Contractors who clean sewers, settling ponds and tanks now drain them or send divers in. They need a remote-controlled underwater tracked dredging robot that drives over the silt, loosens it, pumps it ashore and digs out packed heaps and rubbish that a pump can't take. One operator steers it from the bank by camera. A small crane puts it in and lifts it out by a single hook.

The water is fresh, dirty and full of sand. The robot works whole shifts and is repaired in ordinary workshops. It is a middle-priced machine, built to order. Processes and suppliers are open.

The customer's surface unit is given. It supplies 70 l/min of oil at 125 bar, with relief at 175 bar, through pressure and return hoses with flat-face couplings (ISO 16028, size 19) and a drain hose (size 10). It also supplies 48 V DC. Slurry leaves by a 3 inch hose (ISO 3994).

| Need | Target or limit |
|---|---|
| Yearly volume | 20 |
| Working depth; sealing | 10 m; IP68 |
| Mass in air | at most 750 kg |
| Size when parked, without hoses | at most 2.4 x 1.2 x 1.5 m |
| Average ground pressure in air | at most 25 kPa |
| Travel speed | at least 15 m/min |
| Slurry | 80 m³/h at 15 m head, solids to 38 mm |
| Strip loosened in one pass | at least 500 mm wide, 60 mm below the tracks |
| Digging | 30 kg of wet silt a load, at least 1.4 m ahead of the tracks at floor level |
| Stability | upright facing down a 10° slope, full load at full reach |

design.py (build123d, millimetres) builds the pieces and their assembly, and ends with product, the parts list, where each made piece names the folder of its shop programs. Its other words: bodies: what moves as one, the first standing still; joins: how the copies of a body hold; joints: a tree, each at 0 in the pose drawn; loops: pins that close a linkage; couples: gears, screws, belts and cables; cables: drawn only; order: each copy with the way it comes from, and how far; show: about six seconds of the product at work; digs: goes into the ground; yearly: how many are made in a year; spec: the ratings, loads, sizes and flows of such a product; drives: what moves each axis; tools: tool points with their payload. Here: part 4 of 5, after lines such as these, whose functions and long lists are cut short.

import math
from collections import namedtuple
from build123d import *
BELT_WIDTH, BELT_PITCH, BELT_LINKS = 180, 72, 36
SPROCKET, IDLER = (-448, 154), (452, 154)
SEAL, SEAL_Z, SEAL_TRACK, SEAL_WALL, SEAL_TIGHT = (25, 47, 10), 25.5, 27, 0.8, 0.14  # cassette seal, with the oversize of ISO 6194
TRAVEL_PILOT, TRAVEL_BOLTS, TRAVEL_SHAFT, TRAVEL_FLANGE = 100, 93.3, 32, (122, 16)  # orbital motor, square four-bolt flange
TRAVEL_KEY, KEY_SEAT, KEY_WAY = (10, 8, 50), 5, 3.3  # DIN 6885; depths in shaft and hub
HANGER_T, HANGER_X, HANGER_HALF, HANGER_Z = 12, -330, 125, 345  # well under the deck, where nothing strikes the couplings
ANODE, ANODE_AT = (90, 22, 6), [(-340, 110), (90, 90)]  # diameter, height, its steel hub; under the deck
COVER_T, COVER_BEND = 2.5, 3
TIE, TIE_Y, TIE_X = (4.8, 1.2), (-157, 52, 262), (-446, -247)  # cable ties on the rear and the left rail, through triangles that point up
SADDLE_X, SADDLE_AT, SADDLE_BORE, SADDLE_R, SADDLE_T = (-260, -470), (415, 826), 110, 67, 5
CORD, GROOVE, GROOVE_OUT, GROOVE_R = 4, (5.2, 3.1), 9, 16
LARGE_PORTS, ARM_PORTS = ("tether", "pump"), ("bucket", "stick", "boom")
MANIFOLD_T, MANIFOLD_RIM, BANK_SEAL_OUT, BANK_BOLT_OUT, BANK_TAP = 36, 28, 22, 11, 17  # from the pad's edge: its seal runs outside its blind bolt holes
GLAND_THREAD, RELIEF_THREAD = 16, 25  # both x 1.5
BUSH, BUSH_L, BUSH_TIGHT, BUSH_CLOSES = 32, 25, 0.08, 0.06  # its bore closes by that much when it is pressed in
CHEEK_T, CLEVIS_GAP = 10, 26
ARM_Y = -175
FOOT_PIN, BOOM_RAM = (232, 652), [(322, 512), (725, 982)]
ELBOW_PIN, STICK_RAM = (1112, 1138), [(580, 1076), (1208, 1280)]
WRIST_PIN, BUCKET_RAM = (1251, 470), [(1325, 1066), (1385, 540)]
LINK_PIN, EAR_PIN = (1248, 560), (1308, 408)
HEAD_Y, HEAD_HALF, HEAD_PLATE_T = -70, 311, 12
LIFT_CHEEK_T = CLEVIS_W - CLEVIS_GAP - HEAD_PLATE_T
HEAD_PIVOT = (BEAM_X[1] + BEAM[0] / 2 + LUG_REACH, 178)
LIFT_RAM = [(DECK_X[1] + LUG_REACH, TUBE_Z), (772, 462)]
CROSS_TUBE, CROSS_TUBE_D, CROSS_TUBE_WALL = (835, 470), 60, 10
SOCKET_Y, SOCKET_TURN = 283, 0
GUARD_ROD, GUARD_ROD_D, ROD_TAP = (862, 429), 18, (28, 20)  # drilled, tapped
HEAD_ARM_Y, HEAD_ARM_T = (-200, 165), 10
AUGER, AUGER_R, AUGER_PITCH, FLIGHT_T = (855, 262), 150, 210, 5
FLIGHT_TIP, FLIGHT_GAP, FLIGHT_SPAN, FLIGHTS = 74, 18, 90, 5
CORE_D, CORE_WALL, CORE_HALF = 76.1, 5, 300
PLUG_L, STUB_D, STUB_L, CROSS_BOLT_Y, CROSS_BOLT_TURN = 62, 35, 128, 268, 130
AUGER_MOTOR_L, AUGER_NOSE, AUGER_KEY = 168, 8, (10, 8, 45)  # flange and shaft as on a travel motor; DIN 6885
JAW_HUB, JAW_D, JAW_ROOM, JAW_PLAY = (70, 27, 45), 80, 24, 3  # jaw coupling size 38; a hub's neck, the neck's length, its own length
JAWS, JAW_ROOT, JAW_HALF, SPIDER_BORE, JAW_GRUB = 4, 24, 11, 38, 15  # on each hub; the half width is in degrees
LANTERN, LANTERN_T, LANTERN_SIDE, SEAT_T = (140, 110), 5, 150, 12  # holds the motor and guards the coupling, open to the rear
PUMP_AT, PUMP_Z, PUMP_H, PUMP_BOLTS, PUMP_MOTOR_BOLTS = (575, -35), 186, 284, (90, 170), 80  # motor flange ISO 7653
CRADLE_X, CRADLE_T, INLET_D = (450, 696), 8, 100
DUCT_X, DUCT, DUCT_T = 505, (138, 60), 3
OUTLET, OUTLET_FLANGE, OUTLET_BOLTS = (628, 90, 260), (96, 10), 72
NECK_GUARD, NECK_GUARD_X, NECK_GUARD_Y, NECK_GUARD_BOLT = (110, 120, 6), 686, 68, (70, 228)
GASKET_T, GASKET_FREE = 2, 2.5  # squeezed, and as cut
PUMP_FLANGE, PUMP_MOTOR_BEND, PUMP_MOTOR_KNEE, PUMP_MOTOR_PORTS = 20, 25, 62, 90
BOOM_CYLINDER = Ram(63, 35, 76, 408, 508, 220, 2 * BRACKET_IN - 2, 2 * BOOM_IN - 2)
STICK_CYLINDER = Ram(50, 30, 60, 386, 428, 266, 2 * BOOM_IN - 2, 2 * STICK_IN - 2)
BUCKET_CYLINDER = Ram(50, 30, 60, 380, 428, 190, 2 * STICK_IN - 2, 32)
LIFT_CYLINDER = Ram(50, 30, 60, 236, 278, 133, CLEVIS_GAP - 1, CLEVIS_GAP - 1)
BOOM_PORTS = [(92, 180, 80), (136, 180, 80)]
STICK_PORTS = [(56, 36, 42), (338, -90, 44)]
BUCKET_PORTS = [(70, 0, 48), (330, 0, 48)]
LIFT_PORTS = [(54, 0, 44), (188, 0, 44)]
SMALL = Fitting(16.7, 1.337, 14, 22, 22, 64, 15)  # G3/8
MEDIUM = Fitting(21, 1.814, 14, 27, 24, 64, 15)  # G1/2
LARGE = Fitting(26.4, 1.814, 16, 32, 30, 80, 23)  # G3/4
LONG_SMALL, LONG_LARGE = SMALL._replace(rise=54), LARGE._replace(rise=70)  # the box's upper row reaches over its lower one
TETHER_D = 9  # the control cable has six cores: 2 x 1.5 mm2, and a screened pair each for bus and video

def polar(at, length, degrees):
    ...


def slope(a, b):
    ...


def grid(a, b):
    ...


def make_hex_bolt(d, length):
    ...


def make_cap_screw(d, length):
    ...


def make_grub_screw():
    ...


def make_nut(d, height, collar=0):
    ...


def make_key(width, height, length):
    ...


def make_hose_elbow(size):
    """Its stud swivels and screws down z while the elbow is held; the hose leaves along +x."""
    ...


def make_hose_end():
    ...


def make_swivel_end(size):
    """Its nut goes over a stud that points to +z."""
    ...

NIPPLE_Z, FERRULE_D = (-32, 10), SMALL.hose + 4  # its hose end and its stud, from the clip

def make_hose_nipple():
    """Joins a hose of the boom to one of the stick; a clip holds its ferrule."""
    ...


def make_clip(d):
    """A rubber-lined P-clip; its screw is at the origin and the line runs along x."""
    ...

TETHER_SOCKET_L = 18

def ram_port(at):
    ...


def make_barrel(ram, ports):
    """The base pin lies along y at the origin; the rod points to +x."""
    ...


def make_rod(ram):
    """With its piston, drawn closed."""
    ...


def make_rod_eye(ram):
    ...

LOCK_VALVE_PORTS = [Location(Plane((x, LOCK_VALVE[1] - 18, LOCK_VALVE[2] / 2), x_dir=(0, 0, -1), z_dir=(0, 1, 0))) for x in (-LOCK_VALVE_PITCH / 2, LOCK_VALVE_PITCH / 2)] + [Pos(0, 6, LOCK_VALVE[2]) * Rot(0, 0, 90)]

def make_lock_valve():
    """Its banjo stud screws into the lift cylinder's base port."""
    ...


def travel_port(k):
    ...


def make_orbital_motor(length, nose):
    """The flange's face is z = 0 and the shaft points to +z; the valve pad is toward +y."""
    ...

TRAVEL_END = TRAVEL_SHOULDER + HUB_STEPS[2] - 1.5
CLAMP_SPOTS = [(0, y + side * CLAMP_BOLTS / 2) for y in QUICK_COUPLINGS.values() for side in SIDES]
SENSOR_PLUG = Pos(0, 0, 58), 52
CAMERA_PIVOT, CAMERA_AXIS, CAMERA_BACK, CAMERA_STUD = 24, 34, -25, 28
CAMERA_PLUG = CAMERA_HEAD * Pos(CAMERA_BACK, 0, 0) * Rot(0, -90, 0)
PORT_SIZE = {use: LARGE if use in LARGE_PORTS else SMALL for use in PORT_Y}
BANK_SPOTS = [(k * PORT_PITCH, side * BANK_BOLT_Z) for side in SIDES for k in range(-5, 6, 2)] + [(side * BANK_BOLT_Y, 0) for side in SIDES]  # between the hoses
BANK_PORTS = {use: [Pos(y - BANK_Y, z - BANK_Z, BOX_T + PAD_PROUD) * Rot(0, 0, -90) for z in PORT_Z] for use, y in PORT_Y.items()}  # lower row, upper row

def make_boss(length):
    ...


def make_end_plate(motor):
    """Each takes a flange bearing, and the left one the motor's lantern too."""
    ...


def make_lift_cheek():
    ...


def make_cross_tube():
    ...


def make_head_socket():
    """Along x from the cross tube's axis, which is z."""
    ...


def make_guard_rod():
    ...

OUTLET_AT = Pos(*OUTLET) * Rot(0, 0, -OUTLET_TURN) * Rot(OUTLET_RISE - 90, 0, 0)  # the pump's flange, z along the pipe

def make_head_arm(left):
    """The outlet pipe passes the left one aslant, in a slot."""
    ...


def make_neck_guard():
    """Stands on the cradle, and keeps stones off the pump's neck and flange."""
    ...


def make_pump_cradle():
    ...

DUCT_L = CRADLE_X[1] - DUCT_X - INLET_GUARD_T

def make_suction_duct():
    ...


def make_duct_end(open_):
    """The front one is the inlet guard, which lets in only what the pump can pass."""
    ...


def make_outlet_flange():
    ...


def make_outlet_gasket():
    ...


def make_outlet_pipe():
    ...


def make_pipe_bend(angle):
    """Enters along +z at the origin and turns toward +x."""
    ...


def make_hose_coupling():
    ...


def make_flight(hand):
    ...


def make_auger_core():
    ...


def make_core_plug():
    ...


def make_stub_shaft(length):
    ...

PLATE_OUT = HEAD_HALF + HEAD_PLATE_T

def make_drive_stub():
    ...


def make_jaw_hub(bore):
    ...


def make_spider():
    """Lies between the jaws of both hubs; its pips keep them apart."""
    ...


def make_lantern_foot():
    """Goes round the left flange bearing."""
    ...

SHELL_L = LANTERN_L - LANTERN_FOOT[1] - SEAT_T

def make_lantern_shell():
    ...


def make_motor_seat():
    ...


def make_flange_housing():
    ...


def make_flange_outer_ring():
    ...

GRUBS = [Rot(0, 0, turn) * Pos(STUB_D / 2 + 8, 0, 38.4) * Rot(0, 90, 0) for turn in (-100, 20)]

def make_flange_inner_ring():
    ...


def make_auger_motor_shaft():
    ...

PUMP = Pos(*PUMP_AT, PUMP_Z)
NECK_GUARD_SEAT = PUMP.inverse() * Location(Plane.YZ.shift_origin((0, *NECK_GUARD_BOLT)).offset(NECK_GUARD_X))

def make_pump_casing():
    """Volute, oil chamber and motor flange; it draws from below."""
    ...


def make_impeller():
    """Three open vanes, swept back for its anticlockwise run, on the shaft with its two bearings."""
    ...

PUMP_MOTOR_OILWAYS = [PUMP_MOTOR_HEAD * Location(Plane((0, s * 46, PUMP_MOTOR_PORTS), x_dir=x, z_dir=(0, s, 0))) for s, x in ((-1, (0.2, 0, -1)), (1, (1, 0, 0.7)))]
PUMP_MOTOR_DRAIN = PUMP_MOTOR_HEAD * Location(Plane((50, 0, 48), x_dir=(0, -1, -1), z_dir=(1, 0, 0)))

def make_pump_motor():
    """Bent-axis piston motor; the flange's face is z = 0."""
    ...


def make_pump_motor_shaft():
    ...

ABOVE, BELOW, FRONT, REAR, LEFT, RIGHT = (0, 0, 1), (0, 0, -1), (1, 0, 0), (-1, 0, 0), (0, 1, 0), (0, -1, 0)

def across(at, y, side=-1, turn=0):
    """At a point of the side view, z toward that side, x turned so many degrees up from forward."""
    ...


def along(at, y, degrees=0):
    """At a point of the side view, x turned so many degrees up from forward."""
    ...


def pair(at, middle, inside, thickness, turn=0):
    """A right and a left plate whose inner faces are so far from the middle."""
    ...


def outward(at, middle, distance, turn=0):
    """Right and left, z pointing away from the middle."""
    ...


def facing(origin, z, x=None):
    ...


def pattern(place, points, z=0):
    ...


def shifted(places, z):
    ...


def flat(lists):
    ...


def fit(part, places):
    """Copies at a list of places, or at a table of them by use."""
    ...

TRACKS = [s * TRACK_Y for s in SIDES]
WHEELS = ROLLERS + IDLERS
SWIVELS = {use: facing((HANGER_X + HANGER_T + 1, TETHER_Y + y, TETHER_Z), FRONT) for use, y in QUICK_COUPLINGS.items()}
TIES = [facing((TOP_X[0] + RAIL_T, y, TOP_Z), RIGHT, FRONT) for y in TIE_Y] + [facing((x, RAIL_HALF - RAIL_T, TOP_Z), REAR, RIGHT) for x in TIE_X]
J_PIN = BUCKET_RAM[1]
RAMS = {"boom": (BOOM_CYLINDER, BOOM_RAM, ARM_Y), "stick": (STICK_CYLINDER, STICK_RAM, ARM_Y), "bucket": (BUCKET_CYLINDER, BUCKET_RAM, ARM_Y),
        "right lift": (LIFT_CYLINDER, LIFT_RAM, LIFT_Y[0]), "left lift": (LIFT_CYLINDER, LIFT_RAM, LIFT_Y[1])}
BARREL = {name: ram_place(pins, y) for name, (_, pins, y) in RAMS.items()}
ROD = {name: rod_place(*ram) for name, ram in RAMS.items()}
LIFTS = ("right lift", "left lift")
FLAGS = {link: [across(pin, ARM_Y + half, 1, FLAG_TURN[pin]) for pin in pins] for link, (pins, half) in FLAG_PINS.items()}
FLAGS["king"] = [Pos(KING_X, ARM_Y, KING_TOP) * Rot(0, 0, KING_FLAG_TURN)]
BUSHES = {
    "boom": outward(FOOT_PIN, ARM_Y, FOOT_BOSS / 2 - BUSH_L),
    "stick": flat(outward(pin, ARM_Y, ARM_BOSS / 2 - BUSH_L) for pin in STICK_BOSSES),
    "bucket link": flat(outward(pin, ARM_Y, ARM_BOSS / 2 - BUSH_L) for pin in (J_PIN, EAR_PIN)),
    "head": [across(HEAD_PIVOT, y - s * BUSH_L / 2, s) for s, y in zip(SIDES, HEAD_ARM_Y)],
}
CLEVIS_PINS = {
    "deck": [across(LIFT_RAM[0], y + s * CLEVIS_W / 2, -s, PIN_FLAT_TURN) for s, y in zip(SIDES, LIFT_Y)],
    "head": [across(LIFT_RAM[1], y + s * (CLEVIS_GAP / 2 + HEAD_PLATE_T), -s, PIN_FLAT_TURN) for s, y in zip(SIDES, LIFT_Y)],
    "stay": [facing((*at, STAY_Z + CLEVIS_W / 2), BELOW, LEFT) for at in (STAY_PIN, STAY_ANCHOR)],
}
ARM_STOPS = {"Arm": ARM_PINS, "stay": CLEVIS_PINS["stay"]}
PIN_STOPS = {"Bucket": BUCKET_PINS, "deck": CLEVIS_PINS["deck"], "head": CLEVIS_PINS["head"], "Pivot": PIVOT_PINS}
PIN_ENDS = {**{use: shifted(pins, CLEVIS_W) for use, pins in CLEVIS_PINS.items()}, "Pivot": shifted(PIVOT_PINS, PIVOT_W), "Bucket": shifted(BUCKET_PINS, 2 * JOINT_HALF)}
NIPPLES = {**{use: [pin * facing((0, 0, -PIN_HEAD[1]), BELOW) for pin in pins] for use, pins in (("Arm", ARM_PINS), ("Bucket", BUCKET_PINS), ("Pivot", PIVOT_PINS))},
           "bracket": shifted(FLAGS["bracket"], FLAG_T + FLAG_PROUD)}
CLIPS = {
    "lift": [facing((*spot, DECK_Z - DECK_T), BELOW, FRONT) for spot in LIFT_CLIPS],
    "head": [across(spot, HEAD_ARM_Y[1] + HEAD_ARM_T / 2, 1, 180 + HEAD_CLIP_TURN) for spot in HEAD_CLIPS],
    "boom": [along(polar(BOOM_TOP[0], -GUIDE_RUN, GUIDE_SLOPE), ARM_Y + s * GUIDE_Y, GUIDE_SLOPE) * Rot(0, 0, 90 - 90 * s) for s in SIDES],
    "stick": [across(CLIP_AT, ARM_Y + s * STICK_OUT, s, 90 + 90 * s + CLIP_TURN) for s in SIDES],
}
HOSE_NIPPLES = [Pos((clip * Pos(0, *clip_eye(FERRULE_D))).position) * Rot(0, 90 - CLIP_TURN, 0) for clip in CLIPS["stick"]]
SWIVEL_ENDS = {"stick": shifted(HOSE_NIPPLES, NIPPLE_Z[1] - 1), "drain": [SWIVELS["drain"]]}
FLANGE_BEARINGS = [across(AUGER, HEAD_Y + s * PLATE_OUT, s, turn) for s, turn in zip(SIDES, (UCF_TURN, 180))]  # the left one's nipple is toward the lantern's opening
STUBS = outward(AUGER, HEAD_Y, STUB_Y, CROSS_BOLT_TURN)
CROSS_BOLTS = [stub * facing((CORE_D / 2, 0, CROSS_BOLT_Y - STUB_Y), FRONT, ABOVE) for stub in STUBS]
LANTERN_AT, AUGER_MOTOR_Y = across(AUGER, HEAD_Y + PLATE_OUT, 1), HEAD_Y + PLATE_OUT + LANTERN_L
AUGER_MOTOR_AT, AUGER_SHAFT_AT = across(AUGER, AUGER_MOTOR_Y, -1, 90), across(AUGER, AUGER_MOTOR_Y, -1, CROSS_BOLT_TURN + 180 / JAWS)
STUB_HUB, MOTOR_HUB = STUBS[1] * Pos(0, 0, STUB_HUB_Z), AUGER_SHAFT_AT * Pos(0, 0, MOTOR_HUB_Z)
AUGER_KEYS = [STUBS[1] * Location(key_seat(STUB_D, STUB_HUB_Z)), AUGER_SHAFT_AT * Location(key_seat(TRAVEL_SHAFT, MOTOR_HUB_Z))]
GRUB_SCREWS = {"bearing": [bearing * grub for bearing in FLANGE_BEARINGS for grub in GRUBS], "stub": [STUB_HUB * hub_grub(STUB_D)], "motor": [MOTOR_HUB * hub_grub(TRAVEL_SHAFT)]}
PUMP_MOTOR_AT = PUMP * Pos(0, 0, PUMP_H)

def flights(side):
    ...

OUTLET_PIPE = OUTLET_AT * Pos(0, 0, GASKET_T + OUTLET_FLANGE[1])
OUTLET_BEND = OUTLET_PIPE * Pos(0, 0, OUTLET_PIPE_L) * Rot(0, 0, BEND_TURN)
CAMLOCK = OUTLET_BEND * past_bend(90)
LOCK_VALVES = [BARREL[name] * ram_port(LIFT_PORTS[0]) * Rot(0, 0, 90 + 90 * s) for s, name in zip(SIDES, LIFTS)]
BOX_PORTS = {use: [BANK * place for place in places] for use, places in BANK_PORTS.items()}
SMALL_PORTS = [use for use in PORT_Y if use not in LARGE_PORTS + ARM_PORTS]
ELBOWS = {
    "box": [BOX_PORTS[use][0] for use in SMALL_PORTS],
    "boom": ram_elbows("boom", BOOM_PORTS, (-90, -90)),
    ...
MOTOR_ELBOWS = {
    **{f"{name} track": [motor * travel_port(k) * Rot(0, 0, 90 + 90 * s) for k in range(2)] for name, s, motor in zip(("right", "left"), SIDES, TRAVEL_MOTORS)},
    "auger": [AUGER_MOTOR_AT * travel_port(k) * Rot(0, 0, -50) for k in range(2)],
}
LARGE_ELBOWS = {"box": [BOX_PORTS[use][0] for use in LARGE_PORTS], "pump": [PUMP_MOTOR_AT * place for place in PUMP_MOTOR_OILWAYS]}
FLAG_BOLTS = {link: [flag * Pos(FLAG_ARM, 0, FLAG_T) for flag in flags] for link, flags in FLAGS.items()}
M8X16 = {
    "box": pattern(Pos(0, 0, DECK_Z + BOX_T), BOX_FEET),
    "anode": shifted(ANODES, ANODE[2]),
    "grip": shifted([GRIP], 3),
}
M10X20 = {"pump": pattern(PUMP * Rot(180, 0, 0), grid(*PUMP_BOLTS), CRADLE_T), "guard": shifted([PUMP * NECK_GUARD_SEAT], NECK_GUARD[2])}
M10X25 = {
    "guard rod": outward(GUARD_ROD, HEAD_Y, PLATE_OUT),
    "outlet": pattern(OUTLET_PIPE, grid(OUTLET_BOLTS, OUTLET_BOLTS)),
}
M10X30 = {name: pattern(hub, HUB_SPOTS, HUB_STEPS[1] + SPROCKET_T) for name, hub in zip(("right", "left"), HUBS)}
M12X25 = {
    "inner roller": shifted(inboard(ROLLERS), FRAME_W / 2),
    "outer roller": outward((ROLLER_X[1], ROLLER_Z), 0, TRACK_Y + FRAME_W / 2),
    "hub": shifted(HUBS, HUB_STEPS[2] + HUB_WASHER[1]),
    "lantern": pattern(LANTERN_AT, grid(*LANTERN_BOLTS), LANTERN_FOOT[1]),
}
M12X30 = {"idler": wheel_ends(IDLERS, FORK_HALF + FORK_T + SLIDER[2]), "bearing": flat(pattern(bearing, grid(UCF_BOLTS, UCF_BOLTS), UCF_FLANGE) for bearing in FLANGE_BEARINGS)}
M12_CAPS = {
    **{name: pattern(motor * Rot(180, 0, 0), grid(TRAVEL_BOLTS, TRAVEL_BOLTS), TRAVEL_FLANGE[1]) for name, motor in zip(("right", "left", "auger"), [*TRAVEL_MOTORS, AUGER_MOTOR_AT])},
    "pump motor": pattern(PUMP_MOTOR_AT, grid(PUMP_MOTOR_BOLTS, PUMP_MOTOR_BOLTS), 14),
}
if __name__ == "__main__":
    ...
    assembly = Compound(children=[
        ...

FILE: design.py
        # cylinders
        BARREL["boom"] * make_barrel(BOOM_CYLINDER, BOOM_PORTS),  # Boom barrel-1
        ROD["boom"] * make_rod(BOOM_CYLINDER),  # Boom rod-1
        ROD["boom"] * make_rod_eye(BOOM_CYLINDER),  # Boom rod eye-1
        BARREL["stick"] * make_barrel(STICK_CYLINDER, STICK_PORTS),  # Stick barrel-1
        ROD["stick"] * make_rod(STICK_CYLINDER),  # Stick rod-1
        ROD["stick"] * make_rod_eye(STICK_CYLINDER),  # Stick rod eye-1
        BARREL["bucket"] * make_barrel(BUCKET_CYLINDER, BUCKET_PORTS),  # Bucket barrel-1
        ROD["bucket"] * make_rod(BUCKET_CYLINDER),  # Bucket rod-1
        ROD["bucket"] * make_rod_eye(BUCKET_CYLINDER),  # Bucket rod eye-1
        *fit(make_barrel(LIFT_CYLINDER, LIFT_PORTS), [BARREL[name] for name in LIFTS]),  # Lift barrel
        *fit(make_rod(LIFT_CYLINDER), [ROD[name] for name in LIFTS]),  # Lift rod
        *fit(make_rod_eye(LIFT_CYLINDER), [ROD[name] for name in LIFTS]),  # Lift rod eye
        *fit(make_lock_valve(), LOCK_VALVES),  # Lock valve
        # head
        across(AUGER, HEAD_Y - HEAD_HALF) * make_end_plate(False),  # End plate-1
        across(AUGER, HEAD_Y + PLATE_OUT) * make_end_plate(True),  # Motor end plate-1
        *fit(make_lift_cheek(), pair(LIFT_RAM[1], HEAD_Y, HEAD_HALF - CLEVIS_GAP - LIFT_CHEEK_T, LIFT_CHEEK_T)),  # Lift cheek
        across(CROSS_TUBE, HEAD_Y + HEAD_HALF, -1, -130) * make_cross_tube(),  # Cross tube-1
        *fit(make_head_socket(), outward(CROSS_TUBE, HEAD_Y, SOCKET_Y, SOCKET_TURN)),  # Head socket
        across(GUARD_ROD, HEAD_Y) * make_guard_rod(),  # Guard rod-1
        across(HEAD_PIVOT, HEAD_ARM_Y[0] + HEAD_ARM_T / 2) * make_head_arm(False),  # Right head arm-1
        across(HEAD_PIVOT, HEAD_ARM_Y[1] + HEAD_ARM_T / 2) * make_head_arm(True),  # Left head arm-1
        *fit(make_boss(BUSH_L), BUSHES["head"]),  # Head boss
        PUMP * Pos(0, 0, -CRADLE_T) * make_pump_cradle(),  # Pump cradle-1
        Pos(DUCT_X + DUCT_L / 2, PUMP_AT[1], PUMP_Z - CRADLE_T) * Rot(0, 0, 90) * make_suction_duct(),  # Suction duct-1
        facing((DUCT_X - DUCT_T, PUMP_AT[1], PUMP_Z - CRADLE_T), FRONT, LEFT) * make_duct_end(False),  # Duct end-1
        facing((DUCT_X + DUCT_L, PUMP_AT[1], PUMP_Z - CRADLE_T), FRONT, LEFT) * make_duct_end(True),  # Inlet guard-1
        # auger
        across(AUGER, HEAD_Y, 1, CROSS_BOLT_TURN) * make_auger_core(),  # Auger core-1
        *fit(make_core_plug(), outward(AUGER, HEAD_Y, CROSS_BOLT_Y - PLUG_L / 2, CROSS_BOLT_TURN)),  # Core plug
        *fit(make_flight(-1), flights(-1)),  # Right flight
        *fit(make_flight(1), flights(1)),  # Left flight
        STUBS[0] * make_stub_shaft(STUB_L),  # Stub shaft-1
        STUBS[1] * make_drive_stub(),  # Drive stub-1
        *fit(make_cap_screw(12, 90), CROSS_BOLTS),  # Cross bolt
        *fit(make_nut(12, 10.8, 3.6), [bolt * facing((0, 0, -CORE_D), BELOW) for bolt in CROSS_BOLTS]),  # Cross bolt nut
        *fit(make_flange_housing(), FLANGE_BEARINGS),  # Flange bearing housing
        *fit(make_flange_outer_ring(), FLANGE_BEARINGS),  # Flange bearing outer ring
        *fit(make_flange_inner_ring(), FLANGE_BEARINGS),  # Flange bearing inner ring
        *fit(make_grub_screw(), GRUB_SCREWS),  # Grub screw
        *fit(make_key(*AUGER_KEY), AUGER_KEYS),  # Auger key
        STUB_HUB * make_jaw_hub(STUB_D),  # Auger coupling hub-1
        STUB_HUB * Pos(0, 0, JAW_HUB[2] + JAW_ROOM / 2) * make_spider(),  # Coupling spider-1
        MOTOR_HUB * make_jaw_hub(TRAVEL_SHAFT),  # Motor coupling hub-1
        LANTERN_AT * make_lantern_foot(),  # Lantern foot-1
        along(AUGER, AUGER_MOTOR_Y - SEAT_T - SHELL_L / 2, 90) * make_lantern_shell(),  # Lantern shell-1
        AUGER_MOTOR_AT * make_motor_seat(),  # Motor seat-1
        AUGER_MOTOR_AT * make_orbital_motor(AUGER_MOTOR_L, AUGER_NOSE),  # Auger motor-1
        AUGER_SHAFT_AT * make_auger_motor_shaft(),  # Auger motor shaft-1
        # pump
        PUMP * make_pump_casing(),  # Pump casing-1
        PUMP * make_impeller(),  # Impeller-1
        PUMP_MOTOR_AT * make_pump_motor(),  # Pump motor-1
        PUMP_MOTOR_AT * make_pump_motor_shaft(),  # Pump motor shaft-1
        facing((NECK_GUARD_X, NECK_GUARD_Y, PUMP_Z), FRONT, LEFT) * make_neck_guard(),  # Neck guard-1
        OUTLET_AT * Pos(0, 0, (GASKET_T - GASKET_FREE) / 2) * make_outlet_gasket(),  # Outlet gasket-1
        OUTLET_AT * Pos(0, 0, GASKET_T) * make_outlet_flange(),  # Outlet flange-1
        OUTLET_PIPE * make_outlet_pipe(),  # Outlet pipe-1
        OUTLET_BEND * make_pipe_bend(90),  # Outlet bend-1
        CAMLOCK * make_hose_coupling(),  # Hose coupling-1
        # fittings and common screws
        *fit(make_hose_elbow(SMALL), ELBOWS),  # Hose elbow
        *fit(make_hose_elbow(MEDIUM), MOTOR_ELBOWS),  # Motor hose elbow
        *fit(make_hose_elbow(LARGE), LARGE_ELBOWS),  # Large hose elbow
        *fit(make_hose_elbow(LONG_SMALL), [BOX_PORTS[use][1] for use in SMALL_PORTS]),  # Long hose elbow
        *fit(make_hose_elbow(LONG_LARGE), [BOX_PORTS[use][1] for use in LARGE_PORTS]),  # Long large hose elbow
        *fit(make_hose_end(), flat(BOX_PORTS[use] for use in ARM_PORTS)),  # Hose end
        *fit(make_hose_nipple(), HOSE_NIPPLES),  # Hose nipple
        *fit(make_swivel_end(SMALL), SWIVEL_ENDS),  # Swivel end
        *fit(make_swivel_end(LARGE), [SWIVELS["pressure"], SWIVELS["return"]]),  # Large swivel end
        *fit(make_clip(SMALL.hose), CLIPS["lift"] + CLIPS["head"]),  # Hose clip
        *fit(make_clip(FERRULE_D), CLIPS["stick"]),  # Stick clip
        *fit(make_cap_screw(5, 8), shifted(flat(CLIPS), 2)),  # Clip screw, thread lock
        *fit(make_hex_bolt(6, 12), FLAG_BOLTS),  # Flag bolt, thread lock
        *fit(make_hex_bolt(8, 16), M8X16),  # Bolt M8x16, thread lock
        *fit(make_hex_bolt(10, 20), M10X20),  # Bolt M10x20, thread lock
        *fit(make_hex_bolt(10, 25), M10X25),  # Bolt M10x25, thread lock
        *fit(make_hex_bolt(10, 30), M10X30),  # Bolt M10x30, thread lock
        *fit(make_hex_bolt(12, 25), M12X25),  # Bolt M12x25, thread lock
        *fit(make_hex_bolt(12, 30), M12X30),  # Bolt M12x30, thread lock
        *fit(make_cap_screw(12, 30), M12_CAPS),  # Motor screw, thread lock
    ])


# ================================================================ the product
S235, S355, C45, WEAR, CRMO, STAINLESS = "mild steel S235", "structural steel S355", "steel C45", "wear steel 450 HB", "alloy steel 42CrMo4", "stainless steel 304"
BLUE, WHITE, BLACK, ZINC = "#0b3fa6 paint", "#ecebe6 paint", "#1c1c1e paint", "zinc steel"
# Screws and nuts that turn or shake, and the sensor's stud, go in with medium-strength thread-locking compound.
BOLT_8X16, BOLT_10X20, BOLT_10X25, BOLT_10X30, BOLT_12X25, BOLT_12X30 = (f"Bolt {size}, thread lock" for size in ("M8x16", "M10x20", "M10x25", "M10x30", "M12x25", "M12x30"))
PLATE_BOLT, FLAG_BOLT, CLAMP_BOLT, BANK_BOLT = (f"{use} bolt, thread lock" for use in ("Side plate", "Flag", "Clamp", "Bank"))
MOTOR_SCREW, CLIP_SCREW, ARM_NUT, PIN_NUT = (f"{name}, thread lock" for name in ("Motor screw", "Clip screw", "Arm pin nut", "Pin nut"))


def made(material, finish, *names, folder=None):
    return {name: {"folder": folder or name.lower().replace(" ", "_"), "material": material, "finish": finish} for name in names}


def bought(what, material, finish, grams, threads=()):
    return {"bought": what, "material": material, "finish": finish, "grams": grams, **({"threads": list(threads)} if threads else {})}


def thread(place, d, pitch, deep, male=False):
    """From that place down its z axis."""
    return {"male": male, "d": d, "pitch": pitch, "from": list(place.position), "to": list((place * Pos(0, 0, -deep)).position)}


def oil_ports(places, size=SMALL):
    return [thread(place, size.thread, size.pitch, size.deep + 1) for place in places]


def stud(size, through=0):
    return [thread(Pos(), size.thread, size.pitch, size.deep + through, True)]

def swivel_nut(size):
    return [thread(Rot(180, 0, 0), size.thread, size.pitch, size.deep - 1)]


def cylinder(name, ram, ports, grams):
    what = f"hydraulic cylinder {ram.bore}/{ram.rod} x {ram.stroke}, 175 bar" + ", with holding valve" * (ram is BOOM_CYLINDER)
    return {f"{name} barrel": bought(what, "steel", WHITE, grams[0], oil_ports(map(ram_port, ports))), f"{name} rod": bought(what, "steel", "chrome", grams[1]), f"{name} rod eye": bought(what, "steel", WHITE, grams[2])}


def nth(name, *numbers):
    return [f"{name}-{k}" for k in numbers or [1]]


def every(name, count):
    return nth(name, *range(1, count + 1))


def used(name, table, *uses):
    """The copies of a piece that serve those uses."""
    return [f"{name}-{k}" for k, use in enumerate((use for use, places in table.items() for _ in places), 1) if use in uses]


def both(name, k):
    """The right and left copy of pair k."""
    return nth(name, 2 * k - 1, 2 * k)


def joined(how, base, others):
    return [[other, base, how] for other in others]


def matched(how, these, those):
    return [[a, b, how] for a, b in zip(these, those, strict=True)]


def put(copies, way=None, travel=0):
    return {"put": [copies] if isinstance(copies, str) else copies, **({"from": list(way), "travel": travel} if way else {})}


def from_sides(copies, travel):
    """Copies that lie right and left in turn, each from its own side; a negative travel brings them from the middle."""
    ways = (RIGHT, LEFT) if travel > 0 else (LEFT, RIGHT)
    return [put(copies[k::2], way, abs(travel)) for k, way in enumerate(ways)]


def screwed(name, table, *uses, travel=40):
    """Each along its own axis."""
    steps = {}
    for copy, place in zip(used(name, table, *uses), flat(table[use] for use in table if use in uses)):
        steps.setdefault(tuple(round(v, 4) + 0 for v in Plane(place).z_dir), []).append(copy)
    return [put(copies, way, travel) for way, copies in steps.items()]


def round_the_corner(copies, *moves):
    return {"put": copies, "path": [list(move) for move in moves]}


def aside(name, steps, way, travel):
    return [{"group": name, "steps": steps}, put(f"@{name}", way, travel)]


def toward(degrees):
    x, z = polar((0, 0), 1, degrees)
    return (x, 0, z)


def hinge(name, on, moves, at, y, **more):
    return {"name": name, "type": "hinge", "on": on, "moves": moves, "at": [at[0], y, at[1]], "axis": list(RIGHT), **more}


TRAVEL_MOTOR, AUGER_MOTOR, PUMP_MOTOR = "orbital hydraulic motor 250 cm3/rev, with counterbalance valve", "orbital hydraulic motor 200 cm3/rev, keyed shaft, dirt seal", "bent-axis hydraulic motor 23 cm3/rev"
P_CLIP, HOSE_CLAMP, ELBOW = "rubber-lined P-clip DIN 3016, {} mm", "hose clamp body DIN 3015-2, group 4, {} mm", "hose elbow {}, swivel stud with bonded seal"
SLURRY_PUMP, FLANGE_BEARING = "submersible slurry pump 80 m3/h, 15 m", "flange bearing unit UCF207, triple-lip seals"
CORD_RING = f"O-ring cord {CORD} mm, vulcanised ring, {{}} round"
MUD_SEAL = "cassette mud seal {}x{}x{}, with its own hardened sleeve, 2 bar".format(*SEAL)
PIECES = {
    **made(S235, WHITE, "Track frame side", "Track frame top", "Motor plate", "Skid", "Screw block", "Side plate", "Plate spacer", "Crossbeam", "Spine", "Deck leg", "Deck cross tube", "Deck side tube", "Deck rear tube", "Right wing tube",
           "Left wing tube", "Deck", "Front web", "Post gusset", "Counterweight", "Cover tab", "Tether hanger", "Coupling guard", "Clamp bar", "Top tube", "Head socket", "Guard rod", "Pump cradle", "Suction duct", "Duct end",
           "Auger core", "Core plug", "Lantern foot", "Lantern shell", "Motor seat", "Outlet flange", "Outlet pipe", "Bucket shell", "Pin stop"),
    **made(S355, WHITE, "Motor rib", "Clevis lug", "Lift lug", "Bucket side", "Bucket ear", "End plate", "Motor end plate", "Lift cheek", "Right head arm", "Left head arm", "Cross tube", "Inlet guard", "Neck guard", "Right flight", "Left flight"),
    **made(S235, BLUE, "Cover shell", "Cover front", "Cover rear", "Side rail", "Cross rail", "Hose saddle", "Sensor shelf", "Camera shelf", "Pin flag", "Hose eye"), **made(S235, BLUE, "Arm pin stop", folder="pin_stop"),
    **made(S355, BLUE, "Arm post", "King collar", "King lug", "Lifting mast", "Right bracket cheek", "Left bracket cheek", "Bracket back", "Bracket diaphragm", "Swing ear", "Swing lug", "Right boom side", "Left boom side", "Boom top", "Boom bottom",
           "Foot boss", "Doubler", "Right stick side", "Left stick side", "Stick front", "Stick rear", "Arm boss", "Side link", "Bucket link"),
    **made(S355, BLACK, "Swing stay", "Fork bar", "Fork bridge", "Idler"),
    **made(S355, WHITE, "Head boss", folder="short_boss"), **made(S355, BLUE, "Link boss", folder="short_boss"),
    **made(S355, WHITE, "Bucket collar", folder="collar"), **made(S355, BLUE, "Arm collar", folder="collar"),
    **made(CRMO, WHITE, "Bucket pin", folder="joint_pin"), **made(CRMO, BLUE, "Arm pin", folder="joint_pin"),
    **made(CRMO, BLUE, "Bracket pin", "Boom pin", "Stick pin", "King pin"),
    **made(CRMO, WHITE, "Clevis pin", "Pivot pin", "Stub shaft", "Drive stub"),
    **made(C45, BLACK, "Roller", "Idler hub", "Sprocket hub"),
    **made(C45, "steel", "Roller axle", "Idler axle"),
    **made(S235, BLACK, "Hub washer"), **made(WEAR, BLACK, "Sprocket"), **made(WEAR, WHITE, "Bucket lip", "Side cutter", "Wear strip"),
    **made(STAINLESS, STAINLESS, "Roller sleeve", "Idler sleeve", "Idler slider", "Box body", "Box end", "Box rim", "Box lid", "Standoff"),
    **made("phosphor bronze", "bronze", "Bush"), **made("rubber NBR", "black rubber", "Outlet gasket"), **made("FR4", "green plastic", "Driver board"),
    "Rubber track": bought(f"rubber track belt {BELT_WIDTH} x {BELT_PITCH} x {BELT_LINKS}, endless", "rubber", "black rubber", 27000),
    "Travel motor": bought(TRAVEL_MOTOR, "cast iron", BLACK, 9800, oil_ports(map(travel_port, range(2)), MEDIUM)),
    "Travel motor shaft": bought(TRAVEL_MOTOR, "steel", "steel", 1700, [thread(Pos(0, 0, TRAVEL_END), 12, 1.75, 24)]),
    "Auger motor": bought(AUGER_MOTOR, "cast iron", BLACK, 9400, oil_ports(map(travel_port, range(2)), MEDIUM)),
    "Auger motor shaft": bought(AUGER_MOTOR, "steel", "steel", 1400),
    "Pump motor": bought(PUMP_MOTOR, "cast iron", "#a9a9ab paint", 7800, oil_ports(PUMP_MOTOR_OILWAYS, LARGE) + oil_ports([PUMP_MOTOR_DRAIN])),
    "Pump motor shaft": bought(PUMP_MOTOR, "steel", "steel", 1100),
    "Pump casing": bought(SLURRY_PUMP, "ductile iron", "#d8b21c paint", 26000, [thread(place, 10, 1.5, 15) for place in pattern(Rot(180, 0, 0), grid(*PUMP_BOLTS))]
                          + [thread(place, 12, 1.75, PUMP_FLANGE) for place in pattern(Pos(0, 0, PUMP_H), grid(PUMP_MOTOR_BOLTS, PUMP_MOTOR_BOLTS))]
                          + [thread(place, 10, 1.5, 14) for place in pattern(PUMP.inverse() * OUTLET_AT, grid(OUTLET_BOLTS, OUTLET_BOLTS))] + [thread(NECK_GUARD_SEAT, 10, 1.5, 16)]),
    "Impeller": bought(SLURRY_PUMP, "cast iron", "dark grey steel", 6000),
    **cylinder("Boom", BOOM_CYLINDER, BOOM_PORTS, (7600, 5000, 1100)), **cylinder("Stick", STICK_CYLINDER, STICK_PORTS, (4500, 2900, 900)),
    **cylinder("Bucket", BUCKET_CYLINDER, BUCKET_PORTS, (4300, 3600, 450)), **cylinder("Lift", LIFT_CYLINDER, LIFT_PORTS, (2800, 1600, 350)),
    "Lock valve": bought("pilot-operated check valve G3/8, banjo mounted", STAINLESS, STAINLESS, 900, stud(SMALL) + oil_ports(LOCK_VALVE_PORTS)),
    "Valve bank": bought("eight-station proportional solenoid valve pack 24 V, 175 bar, 70 l/min, with relief and load-holding valves, on a hard-anodised subsea manifold for wall mounting", "aluminium", "dark grey aluminium", 22000,
                         flat(oil_ports(places, PORT_SIZE[use]) for use, places in BANK_PORTS.items()) + [thread(Pos(*spot), 8, 1.25, BANK_TAP) for spot in BANK_SPOTS]),
    "Hose elbow": bought(ELBOW.format("G3/8, DN8"), STAINLESS, STAINLESS, 140, stud(SMALL)),
    "Motor hose elbow": bought(ELBOW.format("G1/2, DN8"), STAINLESS, STAINLESS, 190, stud(MEDIUM)),
    "Large hose elbow": bought(ELBOW.format("G3/4, DN16"), STAINLESS, STAINLESS, 380, stud(LARGE)),
    "Long hose elbow": bought(ELBOW.format("G3/8, DN8, long"), STAINLESS, STAINLESS, 185, stud(SMALL)),
    "Long large hose elbow": bought(ELBOW.format("G3/4, DN16, long"), STAINLESS, STAINLESS, 510, stud(LARGE)),
    "Hose end": bought("straight hose end G3/8, DN8, with bonded seal", STAINLESS, STAINLESS, 95, stud(SMALL)),
    "Hose nipple": bought("male hose end G3/8, DN8, 60 degree cone", STAINLESS, BLUE, 95, [thread(Pos(0, 0, NIPPLE_Z[1]) * Rot(180, 0, 0), SMALL.thread, SMALL.pitch, SMALL.deep - 2, True)]),
    "Swivel end": bought("hose end with swivel nut G3/8, DN8, 60 degree cone", STAINLESS, STAINLESS, 65, swivel_nut(SMALL)),
    "Large swivel end": bought("hose end with swivel nut G3/4, DN16, 60 degree cone", STAINLESS, STAINLESS, 190, swivel_nut(LARGE)),
    "Quick coupling": bought("flat-face quick coupling ISO 16028 size 19, G3/4, both halves", STAINLESS, STAINLESS, 900, stud(LARGE, HANGER_T)),
    "Drain coupling": bought("flat-face quick coupling ISO 16028 size 10, G3/8, both halves", STAINLESS, STAINLESS, 330, stud(SMALL, HANGER_T)),
    "Hose clip": bought(P_CLIP.format(SMALL.hose), STAINLESS, STAINLESS, 12), "Boom clip": bought(P_CLIP.format(SMALL.hose), STAINLESS, BLUE, 12), "Stick clip": bought(P_CLIP.format(FERRULE_D), STAINLESS, BLUE, 14),
    "Hose clamp half": bought(HOSE_CLAMP.format(LARGE.hose), "PP", "black plastic", 30), "Drain clamp half": bought(HOSE_CLAMP.format(SMALL.hose), "PP", "black plastic", 35),
    "Clamp cover": bought("cover plate DIN 3015-2, group 4", STAINLESS, STAINLESS, 120),
    "Cable grip": bought(f"mesh cable grip with eye, for {TETHER_D} mm cable", STAINLESS, STAINLESS, 20),
    "Cable tie": {**bought(f"cable tie {TIE[0]} mm", "PA6", "black plastic", 1), "flexible": True},
    "Anode": bought(f"zinc disc anode {ANODE[0]} mm", "zinc", "zinc", 750),
    "Edge trim": bought(f"rubber edge trim for {SADDLE_T} mm plate", "rubber EPDM", "black rubber", 20),
    "Opening trim": bought(f"rubber edge trim for {COVER_T} mm sheet", "rubber EPDM", "black rubber", 7),
    "Outlet bend": bought("butt-weld bend DN65, 90 degrees, short radius", "steel", WHITE, 540),
    "Hose coupling": bought("cam coupling 3 inch, weld end to hose tail, with two clamps", "stainless steel", "stainless steel", 2100),
    "Flange bearing housing": bought(FLANGE_BEARING, "cast iron", WHITE, 1020),
    "Flange bearing outer ring": bought(FLANGE_BEARING, "steel", WHITE, 264),
    "Flange bearing inner ring": bought(FLANGE_BEARING, "steel", WHITE, 216, [thread(grub, 8, 1.25, 8) for grub in GRUBS]),
    **{f"{name} coupling hub": bought(f"jaw coupling hub size 38, bore {bore} H7 with keyway", "cast iron", WHITE, grams, [thread(Pos(JAW_HUB[0] / 2, 0, JAW_GRUB) * Rot(0, 90, 0), 8, 1.25, (JAW_HUB[0] - bore) / 2 - KEY_SEAT + 2)])
       for name, bore, grams in (("Auger", STUB_D, 1190), ("Motor", TRAVEL_SHAFT, 1240))},
    "Coupling spider": bought("jaw coupling spider size 38, 64 Shore D, 405 N m rated, 810 N m peak", "TPE", "green plastic", 45),
    "Bearing inner ring": {"bought": "BEARING 6204"}, "Bearing outer ring": {"bought": "BEARING 6204"},
    "Cassette seal": bought(MUD_SEAL, "steel", "black rubber", 28), "Cassette seal sleeve": bought(MUD_SEAL, "steel", "steel", 19),
    "Lid seal": bought(CORD_RING.format("1.85 m"), "rubber NBR", "black rubber", 26), "Bank seal": bought(CORD_RING.format("1.33 m"), "rubber NBR", "black rubber", 19),
    "Grommet": bought("rubber grommet for a 25 mm hole, 25 x 19", "rubber", "black rubber", 3),
    "Cable gland": bought("cable gland M16 x 1.5, IP68", STAINLESS, STAINLESS, 28, [thread(Pos(), GLAND_THREAD, 1.5, 8, True)]),
    "Tether socket": bought("wet-mate bulkhead socket M16 x 1.5, 6 poles, 10 A", STAINLESS, STAINLESS, 55, [thread(Pos(), GLAND_THREAD, 1.5, 8, True), thread(Pos(0, 0, TETHER_SOCKET_L), 16, 1.5, 10)]),
    "Tether plug": bought("wet-mate cable plug M16, 6 poles, 10 A", STAINLESS, STAINLESS, 90, [thread(Pos(), 16, 1.5, 9, True)]),
    "Relief valve": bought("housing relief valve M25 x 1.5, opens outward at 0.3 bar, 70 l/min", STAINLESS, STAINLESS, 120, [thread(Pos(), RELIEF_THREAD, 1.5, 10, True)]),
    "Converter": bought("DC converter 48 V to 24 V, 240 W", "aluminium", "aluminium", 300),
    "Leak probe": bought("leak probe, two contacts", "plastic", "black plastic", 10),
    "Depth sensor": bought("depth sensor 0-2 bar, 24 V, 4-20 mA", "aluminium", "#c4202c paint", 220, [thread(Pos(), 12, 1.75, 12, True), thread(SENSOR_PLUG[0], 16, 1.5, 10)]),
    "Sensor plug": bought("wet-mate cable plug M16, 4 poles", "stainless steel", "stainless steel", 90, [thread(Pos(), 16, 1.5, 9, True)]),
    "Camera": bought("underwater camera with two LED lamps and tilt clamp, 24 V 25 W, balanced video output, IP68", "aluminium", BLACK, 520, [thread(Pos(), 12, 1.75, CAMERA_STUD, True), thread(CAMERA_PLUG, 16, 1.5, 10)]),
    "Grease nipple": bought("grease nipple DIN 71412 A M10 x 1", "steel", ZINC, 6, [thread(Pos(), 10, 1, 5.5, True)]),
    "Travel key": bought("parallel key DIN 6885 A 10x8x50", "steel", "steel", 30), "Auger key": bought("parallel key DIN 6885 A 10x8x45", "steel", "steel", 27),
    "Tension screw": {"bought": "ISO4017 M20x200"}, "Tension lock nut": {"bought": "ISO4035 M20"},
    PLATE_BOLT: {"bought": "ISO4017 M12x40", "finish": WHITE},
    "Cross bolt": {"bought": "ISO4762 M12x90", "finish": WHITE},
    "Cross bolt nut": {"bought": "ISO7040 M12", "finish": WHITE}, "Grub screw": {"bought": "ISO4026 M8x8", "finish": WHITE},
    BOLT_10X20: {"bought": "ISO4017 M10x20"}, BOLT_10X25: {"bought": "ISO4017 M10x25", "finish": WHITE}, BOLT_10X30: {"bought": "ISO4017 M10x30"},
    BOLT_12X25: {"bought": "ISO4017 M12x25", "finish": WHITE}, BOLT_12X30: {"bought": "ISO4017 M12x30", "finish": WHITE}, MOTOR_SCREW: {"bought": "ISO4762 M12x30"},
    **{name: {"bought": size, "finish": STAINLESS} for name, size in ((BOLT_8X16, "ISO4017 M8x16"), ("Camera nut", "ISO7040 M12"), (FLAG_BOLT, "ISO4017 M6x12"), (CLIP_SCREW, "ISO4762 M5x8"),
                                                                      (CLAMP_BOLT, "ISO4017 M10x70"), (BANK_BOLT, "ISO4017 M8x20"), ("Lid screw", "ISO4762 M6x16"), ("Standoff screw", "ISO4762 M4x8"))},
    "Cover screw": {"bought": "ISO7380 M8x12", "finish": BLUE},
    "Arm pin washer": {"bought": "ISO7089 M20", "finish": BLUE}, ARM_NUT: {"bought": "ISO4035 M20x1.5", "finish": BLUE},
    "Pin washer": {"bought": "ISO7089 M20", "finish": WHITE}, PIN_NUT: {"bought": "ISO4035 M20x1.5", "finish": WHITE},
}

# ---------------------------------------------------------------- what moves as one
HANDS = ("right", "left")
WHEEL_NAMES = [f"{hand} roller {k}" for hand in HANDS for k in (1, 2, 3)] + [f"{hand} idler" for hand in HANDS]
WHEEL_HUBS = every("Roller", 6) + every("Idler hub", 2)
WHEEL_AXLES = every("Roller axle", 6) + every("Idler axle", 2)
WHEEL_SLEEVES = [both("Roller sleeve", k) for k in range(1, 7)] + [both("Idler sleeve", k) for k in (1, 2)]
RAM_COPY = {"boom": "Boom {}-1", "stick": "Stick {}-1", "bucket": "Bucket {}-1", "right lift": "Lift {}-1", "left lift": "Lift {}-2"}
BOOM_SIDES, STICK_SIDES, CHEEKS = (nth(f"Right {name}") + nth(f"Left {name}") for name in ("boom side", "stick side", "bracket cheek"))
HEAD_ARMS, END_PLATES = ["Right head arm-1", "Left head arm-1"], ["End plate-1", "Motor end plate-1"]
OUTLET_LINE = ["Outlet flange-1", "Outlet pipe-1", "Outlet bend-1", "Hose coupling-1"]
LANTERN_PIECES = ["Lantern foot-1", "Lantern shell-1", "Motor seat-1"]


def ram_copies(name):
    return [RAM_COPY[name].format(part) for part in ("barrel", "rod", "rod eye")]


def flagged(link):
    return every(f"{link.title()} pin", len(FLAGS[link])) + used("Pin flag", FLAGS, link) + used(FLAG_BOLT, FLAG_BOLTS, link)


def pin_set(kind, k):
    """A greased pin with its nipple, washer and nut."""
    ends = nth("Arm pin washer", k) + nth(ARM_NUT, k) if kind == "Arm" else [used(name, PIN_ENDS, kind)[k - 1] for name in ("Pin washer", PIN_NUT)]
    return [f"{kind} pin-{k}", used("Grease nipple", NIPPLES, kind)[k - 1], *ends]


def stops(*uses):
    return used("Arm pin stop", ARM_STOPS, *uses) + used("Pin stop", PIN_STOPS, *uses)


def clipped(use):
    return used("Hose clip", CLIPS, use), used(CLIP_SCREW, CLIPS, use)


def clevis_set(use):
    return [used(name, table, use) for name, table in (("Clevis pin", CLEVIS_PINS), ("Pin washer", PIN_ENDS), (PIN_NUT, PIN_ENDS))]


BODIES = {
    "chassis": ["Deck-1"],
    **{f"{hand} sprocket": flat(nth(name, k) for name in ("Travel motor shaft", "Travel key", "Sprocket hub", "Hub washer", "Sprocket")) + used(BOLT_10X30, M10X30, hand) + [used(BOLT_12X25, M12X25, "hub")[k - 1]]
       for k, hand in enumerate(HANDS, 1)},
    **{name: [hub] + both("Bearing outer ring", k) + both("Cassette seal", k) + nth("Idler", k - 6) * (k > 6) for k, (name, hub) in enumerate(zip(WHEEL_NAMES, WHEEL_HUBS), 1)},
    "boom": BOOM_SIDES + ["Boom top-1", "Boom bottom-1", "Foot boss-1", "Hose eye-1"] + both("Doubler", 1) + both("Boom clip", 1) + used(CLIP_SCREW, CLIPS, "boom") + used("Bush", BUSHES, "boom") + flagged("boom") + both("Arm collar", 1) + pin_set("Arm", 1) + stops("Arm")[:1],
    "stick": STICK_SIDES + ["Stick front-1", "Stick rear-1"] + every("Arm boss", 3) + both("Stick clip", 1) + used(CLIP_SCREW, CLIPS, "stick") + both("Hose nipple", 1) + both("Swivel end", 1) + used("Bush", BUSHES, "stick") + flagged("stick"),
    "side links": both("Side link", 1) + both("Arm collar", 2) + both("Arm collar", 3) + pin_set("Arm", 2) + pin_set("Arm", 3) + stops("Arm")[1:],
    "bucket link": both("Bucket link", 1) + both("Link boss", 1) + ["Arm boss-4"] + used("Bush", BUSHES, "bucket link"),
    "bucket": ["Bucket shell-1", "Bucket lip-1", "Top tube-1", "Wear strip-1"] + flat(both(name, 1) for name in ("Bucket side", "Side cutter", "Bucket ear")) + every("Bucket collar", 4) + pin_set("Bucket", 1) + pin_set("Bucket", 2) + stops("Bucket"),
    **{f"{name} barrel": ram_copies(name)[:1] + used("Hose elbow", ELBOWS, name) + [f"Lock valve-{k}" for k, lift in enumerate(LIFTS, 1) if lift == name] for name in RAMS},
    **{f"{name} rod": ram_copies(name)[1:] for name in RAMS},
    "head": HEAD_ARMS + END_PLATES + flat(both(name, 1) for name in ("Lift cheek", "Head socket", "Head boss", "Flange bearing housing", "Flange bearing outer ring")) + OUTLET_LINE + LANTERN_PIECES
    + flat(map(nth, ("Cross tube", "Guard rod", "Pump cradle", "Suction duct", "Duct end", "Inlet guard", "Neck guard", "Auger motor", "Pump casing", "Pump motor", "Outlet gasket")))
    + used("Bush", BUSHES, "head") + flat(clevis_set("head")) + stops("head") + flat(clipped("head")) + used(BOLT_10X20, M10X20, *M10X20) + used(BOLT_10X25, M10X25, *M10X25)
    + used(MOTOR_SCREW, M12_CAPS, "auger", "pump motor") + used(BOLT_12X30, M12X30, "bearing") + used(BOLT_12X25, M12X25, "lantern")
    + used("Motor hose elbow", MOTOR_ELBOWS, "auger") + used("Hose elbow", ELBOWS, "drain") + used("Large hose elbow", LARGE_ELBOWS, "pump"),
    "auger": flat(map(nth, ("Auger core", "Stub shaft", "Drive stub", "Auger coupling hub", "Coupling spider", "Motor coupling hub", "Auger motor shaft")))
    + flat(both(name, 1) for name in ("Core plug", "Cross bolt", "Cross bolt nut", "Flange bearing inner ring", "Auger key"))
    + every("Right flight", FLIGHTS) + every("Left flight", FLIGHTS) + used("Grub screw", GRUB_SCREWS, *GRUB_SCREWS),
    "impeller": ["Impeller-1", "Pump motor shaft-1"],
}

# ---------------------------------------------------------------- welds, press fits and bonds
JOINS = [
    *flat(joined("weld", f"Track frame top-{k}", both("Track frame side", k) + nth("Skid", k) + nth("Screw block", k)) + joined("weld", f"Screw block-{k}", both("Track frame side", k))
          + joined("weld", f"Track frame side-{k + 1}", nth("Motor plate", k) + every("Crossbeam", 2)) + joined("weld", f"Fork bridge-{k}", both("Fork bar", k))
          + joined("weld", f"Crossbeam-{k}", ["Spine-1"] + both("Deck leg", k)) + joined("weld", f"Deck cross tube-{k}", both("Deck leg", k) + both("Deck side tube", 1)) for k in (1, 2)),
    *flat(joined("weld", rib, both("Track frame side", k) + nth("Motor plate", k)) for k in (1, 2) for rib in both("Motor rib", k)), *matched("weld", nth("Motor rib", 2, 4), both("Track frame top", 1)),
    *joined("weld", "Crossbeam-1", both("Motor plate", 1)), *joined("weld", "Deck rear tube-1", both("Deck side tube", 1) + ["Clamp bar-1"]),
    *flat(joined("weld", guard, ["Tether hanger-1", "Clamp bar-1", "Deck rear tube-1", "Deck-1"]) for guard in both("Coupling guard", 1)),
    *matched("weld", ["Right wing tube-1", "Left wing tube-1"], both("Deck side tube", 1)), *joined("weld", "Right wing tube-1", both("Lift lug", 1)), *joined("weld", "Left wing tube-1", both("Lift lug", 2)),
    *joined("weld", "Deck-1", both("Deck side tube", 1) + every("Deck cross tube", 2) + ["Deck rear tube-1", "Right wing tube-1", "Left wing tube-1", "Arm post-1", "King collar-1", "Tether hanger-1", "Counterweight-1"] + every("Cover tab", 4) + every("Lift lug", 4)),
    *joined("weld", "Crossbeam-2", ["Front web-1"] + every("Clevis lug", 4)), ["Front web-1", "Deck cross tube-2", "weld"], *joined("weld", "Arm post-1", ["Spine-1"] + both("King collar", 1) + both("Swing lug", 1)),
    *joined("weld", "Post gusset-1", ["Arm post-1", "Spine-1", "Deck cross tube-2", "Deck-1"]), *joined("weld", "Lifting mast-1", ["Deck-1", "Deck cross tube-2", "Crossbeam-2"]),
    *flat(joined("press", hub, both("Bearing outer ring", k) + both("Cassette seal", k)) + joined("press", axle, both("Bearing inner ring", k)) for k, (hub, axle) in enumerate(zip(WHEEL_HUBS, WHEEL_AXLES), 1)),
    *matched("press", every("Cassette seal sleeve", 2 * len(WHEELS)), flat(WHEEL_SLEEVES)),
    *matched("press", both("Idler", 1), both("Idler hub", 1)), *flat(joined("glue", axle, sleeves) for axle, sleeves in zip(WHEEL_AXLES, WHEEL_SLEEVES)),  # retaining compound
    *matched("glue", both("Edge trim", 1) + ["Opening trim-1"], both("Hose saddle", 1) + ["Cover front-1"]),  # contact adhesive
    *matched("tie", every("Cable tie", len(TIES)), ["Cross rail-1"] * len(TIE_Y) + ["Side rail-2"] * len(TIE_X)), *matched("clamp", both("Stick clip", 1), both("Hose nipple", 1)),
    *joined("weld", "Cover shell-1", ["Cover front-1", "Cover rear-1"] + flat(both(name, 1) for name in ("Side rail", "Cross rail", "Hose saddle"))), *matched("weld", ["Sensor shelf-1", "Camera shelf-1"], both("Cross rail", 1)),
    *flat(joined("weld", rail, both("Side rail", 1)) for rail in both("Cross rail", 1)),
    *joined("weld", "Box body-1", both("Box end", 1) + ["Box rim-1"] + every("Standoff", 7)), *joined("weld", "Box rim-1", both("Box end", 1)),
    *joined("weld", "Bracket back-1", CHEEKS + both("King lug", 1)), *joined("weld", CHEEKS[0], both("Swing ear", 1)), *flat(joined("weld", plate, CHEEKS + ["Bracket back-1"]) for plate in both("Bracket diaphragm", 1)),
    *flat(joined("weld", side, ["Boom top-1", "Boom bottom-1", "Foot boss-1", f"Doubler-{k}"]) for k, side in enumerate(BOOM_SIDES, 1)), ["Hose eye-1", BOOM_SIDES[0], "weld"],
    *flat(joined("weld", side, ["Stick front-1", "Stick rear-1"] + every("Arm boss", 3)) for side in STICK_SIDES),
    *matched("weld", every("Arm collar", 6), both("Doubler", 1) + both("Side link", 1) * 2), *matched("weld", every("Bucket collar", 4), both("Bucket ear", 1) * 2),
    *matched("weld", both("Link boss", 1), both("Bucket link", 1)), *joined("weld", "Arm boss-4", both("Bucket link", 1)),
    *joined("weld", "Bucket shell-1", ["Bucket lip-1", "Top tube-1", "Wear strip-1"] + both("Bucket side", 1) + both("Bucket ear", 1)), *joined("weld", "Top tube-1", both("Bucket side", 1) + both("Bucket ear", 1)),
    *matched("weld", both("Side cutter", 1), both("Bucket side", 1)), *joined("weld", "Bucket lip-1", both("Bucket side", 1) + both("Side cutter", 1)),
    *matched("weld", every("Pin flag", 7), flat(every(f"{link.title()} pin", len(flags)) for link, flags in FLAGS.items())),
    *matched("weld", stops(*ARM_STOPS, *PIN_STOPS), nth("Arm collar", 2, 4, 6) + ["Swing ear-2", "Swing lug-2"] + nth("Bucket collar", 2, 4) + nth("Lift lug", 1, 4) + END_PLATES + nth("Clevis lug", 2, 3)),
    *matched("press", every("Bush", 14), ["Foot boss-1"] * 2 + flat(nth("Arm boss", k, k) for k in (1, 2, 3)) + both("Link boss", 1) + nth("Arm boss", 4, 4) + both("Head boss", 1)),
    *joined("weld", "Cross tube-1", END_PLATES + HEAD_ARMS + both("Lift cheek", 1) + both("Head socket", 1)), *matched("weld", both("Head boss", 1), HEAD_ARMS),
    *joined("weld", "Pump cradle-1", HEAD_ARMS + ["Suction duct-1"]), *joined("weld", "Suction duct-1", ["Duct end-1", "Inlet guard-1"]),
    *matched("weld", OUTLET_LINE[1:], OUTLET_LINE[:-1]), ["Outlet pipe-1", HEAD_ARMS[1], "weld"], *matched("weld", LANTERN_PIECES[1:], LANTERN_PIECES[:-1]),
    *joined("weld", "Auger core-1", both("Core plug", 1) + every("Right flight", FLIGHTS) + every("Left flight", FLIGHTS)),
    *flat(matched("weld", every(name, FLIGHTS)[1:], every(name, FLIGHTS - 1)) for name in ("Right flight", "Left flight")),
    *[[*ram_copies(name)[1:], "weld"] for name in RAMS],  # by the cylinders' maker
]

# ---------------------------------------------------------------- axes
RAM_ENDS = {"boom": ("chassis", "boom"), "stick": ("boom", "stick"), "bucket": ("stick", "side links"), "right lift": ("chassis", "head"), "left lift": ("chassis", "head")}
RAM_SWING = {"boom": [-40, 42], "stick": [-6, 8], "bucket": [-7, 2], "right lift": [-25, 9], "left lift": [-25, 9]}  # what their strokes make the barrels do


def ram_joints(name):
    ram, pins, y = RAMS[name]
    out = math.dist(*pins) - ram.closed
    return [hinge(f"{name} barrel", RAM_ENDS[name][0], f"{name} barrel", pins[0], y, range=RAM_SWING[name]),
            {"name": f"{name} rod", "type": "slide", "on": f"{name} barrel", "moves": f"{name} rod", "at": [pins[0][0], y, pins[0][1]], "axis": list(toward(slope(*pins))), "range": [-out, ram.stroke - out]}]


# The ranges of boom, stick, bucket and head are their cylinders' strokes. No axis has an encoder: the operator steers by the camera,
# which has auger and bucket in view. The tucked-in bucket can reach the head, as an excavator's reaches its blade; with the boom right up it stays 60 mm clear
# whatever stick, bucket and head do. So the controller frees the auger and the head's lowering only once it has held the boom's raising valve open
# for a whole stroke, after which the holding valve keeps the boom there. Lowering the boom shuts both again, and the auger restarts only by its own button.
JOINTS = [
    *[hinge(f"{hand} track", "chassis", f"{hand} sprocket", SPROCKET, y) for hand, y in zip(HANDS, TRACKS)],
    *[hinge(name, "chassis", name, *wheel) for name, wheel in zip(WHEEL_NAMES, WHEELS)],
    hinge("boom", "chassis", "boom", FOOT_PIN, ARM_Y, range=[-39, 48]),
    hinge("stick", "boom", "stick", ELBOW_PIN, ARM_Y, range=[-23, 87]),
    hinge("bucket", "stick", "bucket", WRIST_PIN, ARM_Y, range=[-102, 60]),
    hinge("side links", "stick", "side links", LINK_PIN, ARM_Y, range=[-46, 44]),
    hinge("bucket link", "side links", "bucket link", J_PIN, ARM_Y, range=[-24, 6]),
    hinge("head lift", "chassis", "head", HEAD_PIVOT, 0, range=[-22, 6]),
    hinge("auger", "head", "auger", AUGER, HEAD_Y),
    {"name": "impeller", "type": "hinge", "on": "head", "moves": "impeller", "at": [*PUMP_AT, PUMP_Z], "axis": list(ABOVE)},
    *flat(map(ram_joints, RAMS)),
]
LOOPS = [{"between": [f"{name} rod", RAM_ENDS[name][1]], "at": [pins[1][0], y, pins[1][1]], "axis": list(RIGHT)} for name, (_, pins, y) in RAMS.items()]
LOOPS += [{"between": ["bucket link", "bucket"], "at": [EAR_PIN[0], ARM_Y, EAR_PIN[1]], "axis": list(RIGHT)}]
COUPLES = [{"follows": name, "drive": f"{hand} track", "between": [wheel, f"Sprocket-{k}"], "belt": f"Rubber track-{k}"}
           for k, hand in enumerate(HANDS, 1) for name, wheel in zip(WHEEL_NAMES, every("Roller", 6) + every("Idler", 2)) if name.startswith(hand)]
# Rated at 125 bar, peak at the relief's 175 bar; the cylinders on their rod side, at their shortest lever.
DRIVES = [
    *[{"joint": f"{hand} track", "by": nth("Travel motor", k) + nth("Travel motor shaft", k), "rated": 440, "peak": 610, "speed": 130, "brake": True} for k, hand in enumerate(HANDS, 1)],
    {"joint": "boom", "by": ram_copies("boom")[:2], "rated": 2400, "peak": 3350, "speed": 15, "brake": True},
    {"joint": "stick", "by": ram_copies("stick")[:2], "rated": 920, "peak": 1290, "speed": 20, "brake": True},
    {"joint": "bucket", "by": ram_copies("bucket")[:2], "rated": 340, "peak": 470, "speed": 30, "brake": True},
    {"joint": "head lift", "by": ram_copies("right lift")[:2], "rated": 7300, "peak": 10200, "speed": 10, "brake": True},
    {"joint": "auger", "by": ["Auger motor-1", "Auger motor shaft-1"], "rated": 350, "peak": 490, "speed": 360},
    {"joint": "impeller", "by": ["Pump motor-1", "Pump motor shaft-1"], "rated": 42, "peak": 58, "speed": 13200},
]


# ---------------------------------------------------------------- order of assembly
def wheel_steps(k):
    """Wheel k on its bench: axle, bearings, sleeves, seals."""
    rings = [[inner, outer] for inner, outer in zip(both("Bearing inner ring", k), both("Bearing outer ring", k))]
    seals = zip(both("Cassette seal", k), both("Cassette seal sleeve", k))
    return [put(WHEEL_HUBS[k - 1]), *[put(f"Idler-{k - 6}", RIGHT, 60)] * (k > 6), put(rings[0], RIGHT, 30), put(WHEEL_AXLES[k - 1], LEFT, 110), put(rings[1], LEFT, 45),
            *from_sides(WHEEL_SLEEVES[k - 1], 30), *[put(list(seal), way, 30) for seal, way in zip(seals, (RIGHT, LEFT))]]


def flag_steps(link, k, way=LEFT, travel=135):
    pin, flag, bolt = flagged(link)[k - 1::len(FLAGS[link])]
    nipple = used("Grease nipple", NIPPLES, link)[k - 1:k]
    return aside(f"{link} pin {k}", [put(pin), put(flag, way, 20)], way, travel) + [put([bolt, *nipple], way, 20)]


def pin_steps(kind, k, way=LEFT, travel=155):
    pin, nipple, washer, nut = pin_set(kind, k)
    back = [-v for v in way]
    return [put(pin, way, travel), put(nipple, way, 15), put(washer, back, 22), put(nut, back, 19)]


def clevis_steps(use):
    pins, washers, nuts = clevis_set(use)
    return from_sides(pins, 66) + from_sides(washers, -22) + from_sides(nuts, -19)


def ram_steps(name, way, travel):
    return [put(ram_copies(name), way, travel)]

CHASSIS_STEPS = [
    put("Crossbeam-1"), put("Spine-1", ABOVE, 80), put("Crossbeam-2", FRONT, 30), put(both("Motor plate", 1), REAR, 30),
    *flat(aside(f"{hand} track frame", [put(f"Track frame top-{k}"), put(f"Screw block-{k}", BELOW, 20), *from_sides(both("Track frame side", k), 20), put(both("Motor rib", k), REAR, 90), put(f"Skid-{k}", ABOVE, 30)], way, 40)
          for k, (hand, way) in enumerate(zip(HANDS, (RIGHT, LEFT)), 1)),
    put(every("Deck leg", 4), ABOVE, 30), put("Arm post-1", ABOVE, 30), put("Post gusset-1", ABOVE, 30), put(every("Deck cross tube", 2), ABOVE, 30), *from_sides(both("Deck side tube", 1), 50), put("Deck rear tube-1", REAR, 50),
    put(["Right wing tube-1", "Left wing tube-1"], FRONT, 50), put("Front web-1", FRONT, 20), put("Deck-1", ABOVE, 240), put(every("Cover tab", 4), ABOVE, 20), put("Counterweight-1", ABOVE, 20),
    put(["Tether hanger-1", "Clamp bar-1"], BELOW, 400), put(both("Coupling guard", 1), BELOW, 400),
    put("Lifting mast-1", ABOVE, 340), put(every("Lift lug", 4) + every("Clevis lug", 4), FRONT, 40), put("King collar-1", ABOVE, 190), put("King collar-2", ABOVE, 30), put(both("Swing lug", 1), RIGHT, 20),
    *from_sides(stops("deck"), 20), *from_sides(stops("Pivot"), -20), put(stops("stay")[1], ABOVE, 20),
]
UNDER_DECK_STEPS = [
    put(both("Anode", 1), BELOW, 420), *screwed(BOLT_8X16, M8X16, "anode", travel=420), *[round_the_corner(copies, (0, 0, -70), (0, -220, 0)) for copies in clipped("lift")],
    round_the_corner(both("Quick coupling", 1) + ["Drain coupling-1"], (-35, 0, 0), (0, 0, -340)), round_the_corner(both("Large swivel end", 1) + used("Swivel end", SWIVEL_ENDS, "drain"), (20, 0, 0), (0, 0, -340)),
    *[put(nth("Hose clamp half", k, k + 2) + nth("Drain clamp half", k), BELOW, 80) for k in (1, 2)], put(every("Clamp cover", 3), BELOW, 40), put(every(CLAMP_BOLT, len(CLAMP_SPOTS)), BELOW, 90),
]
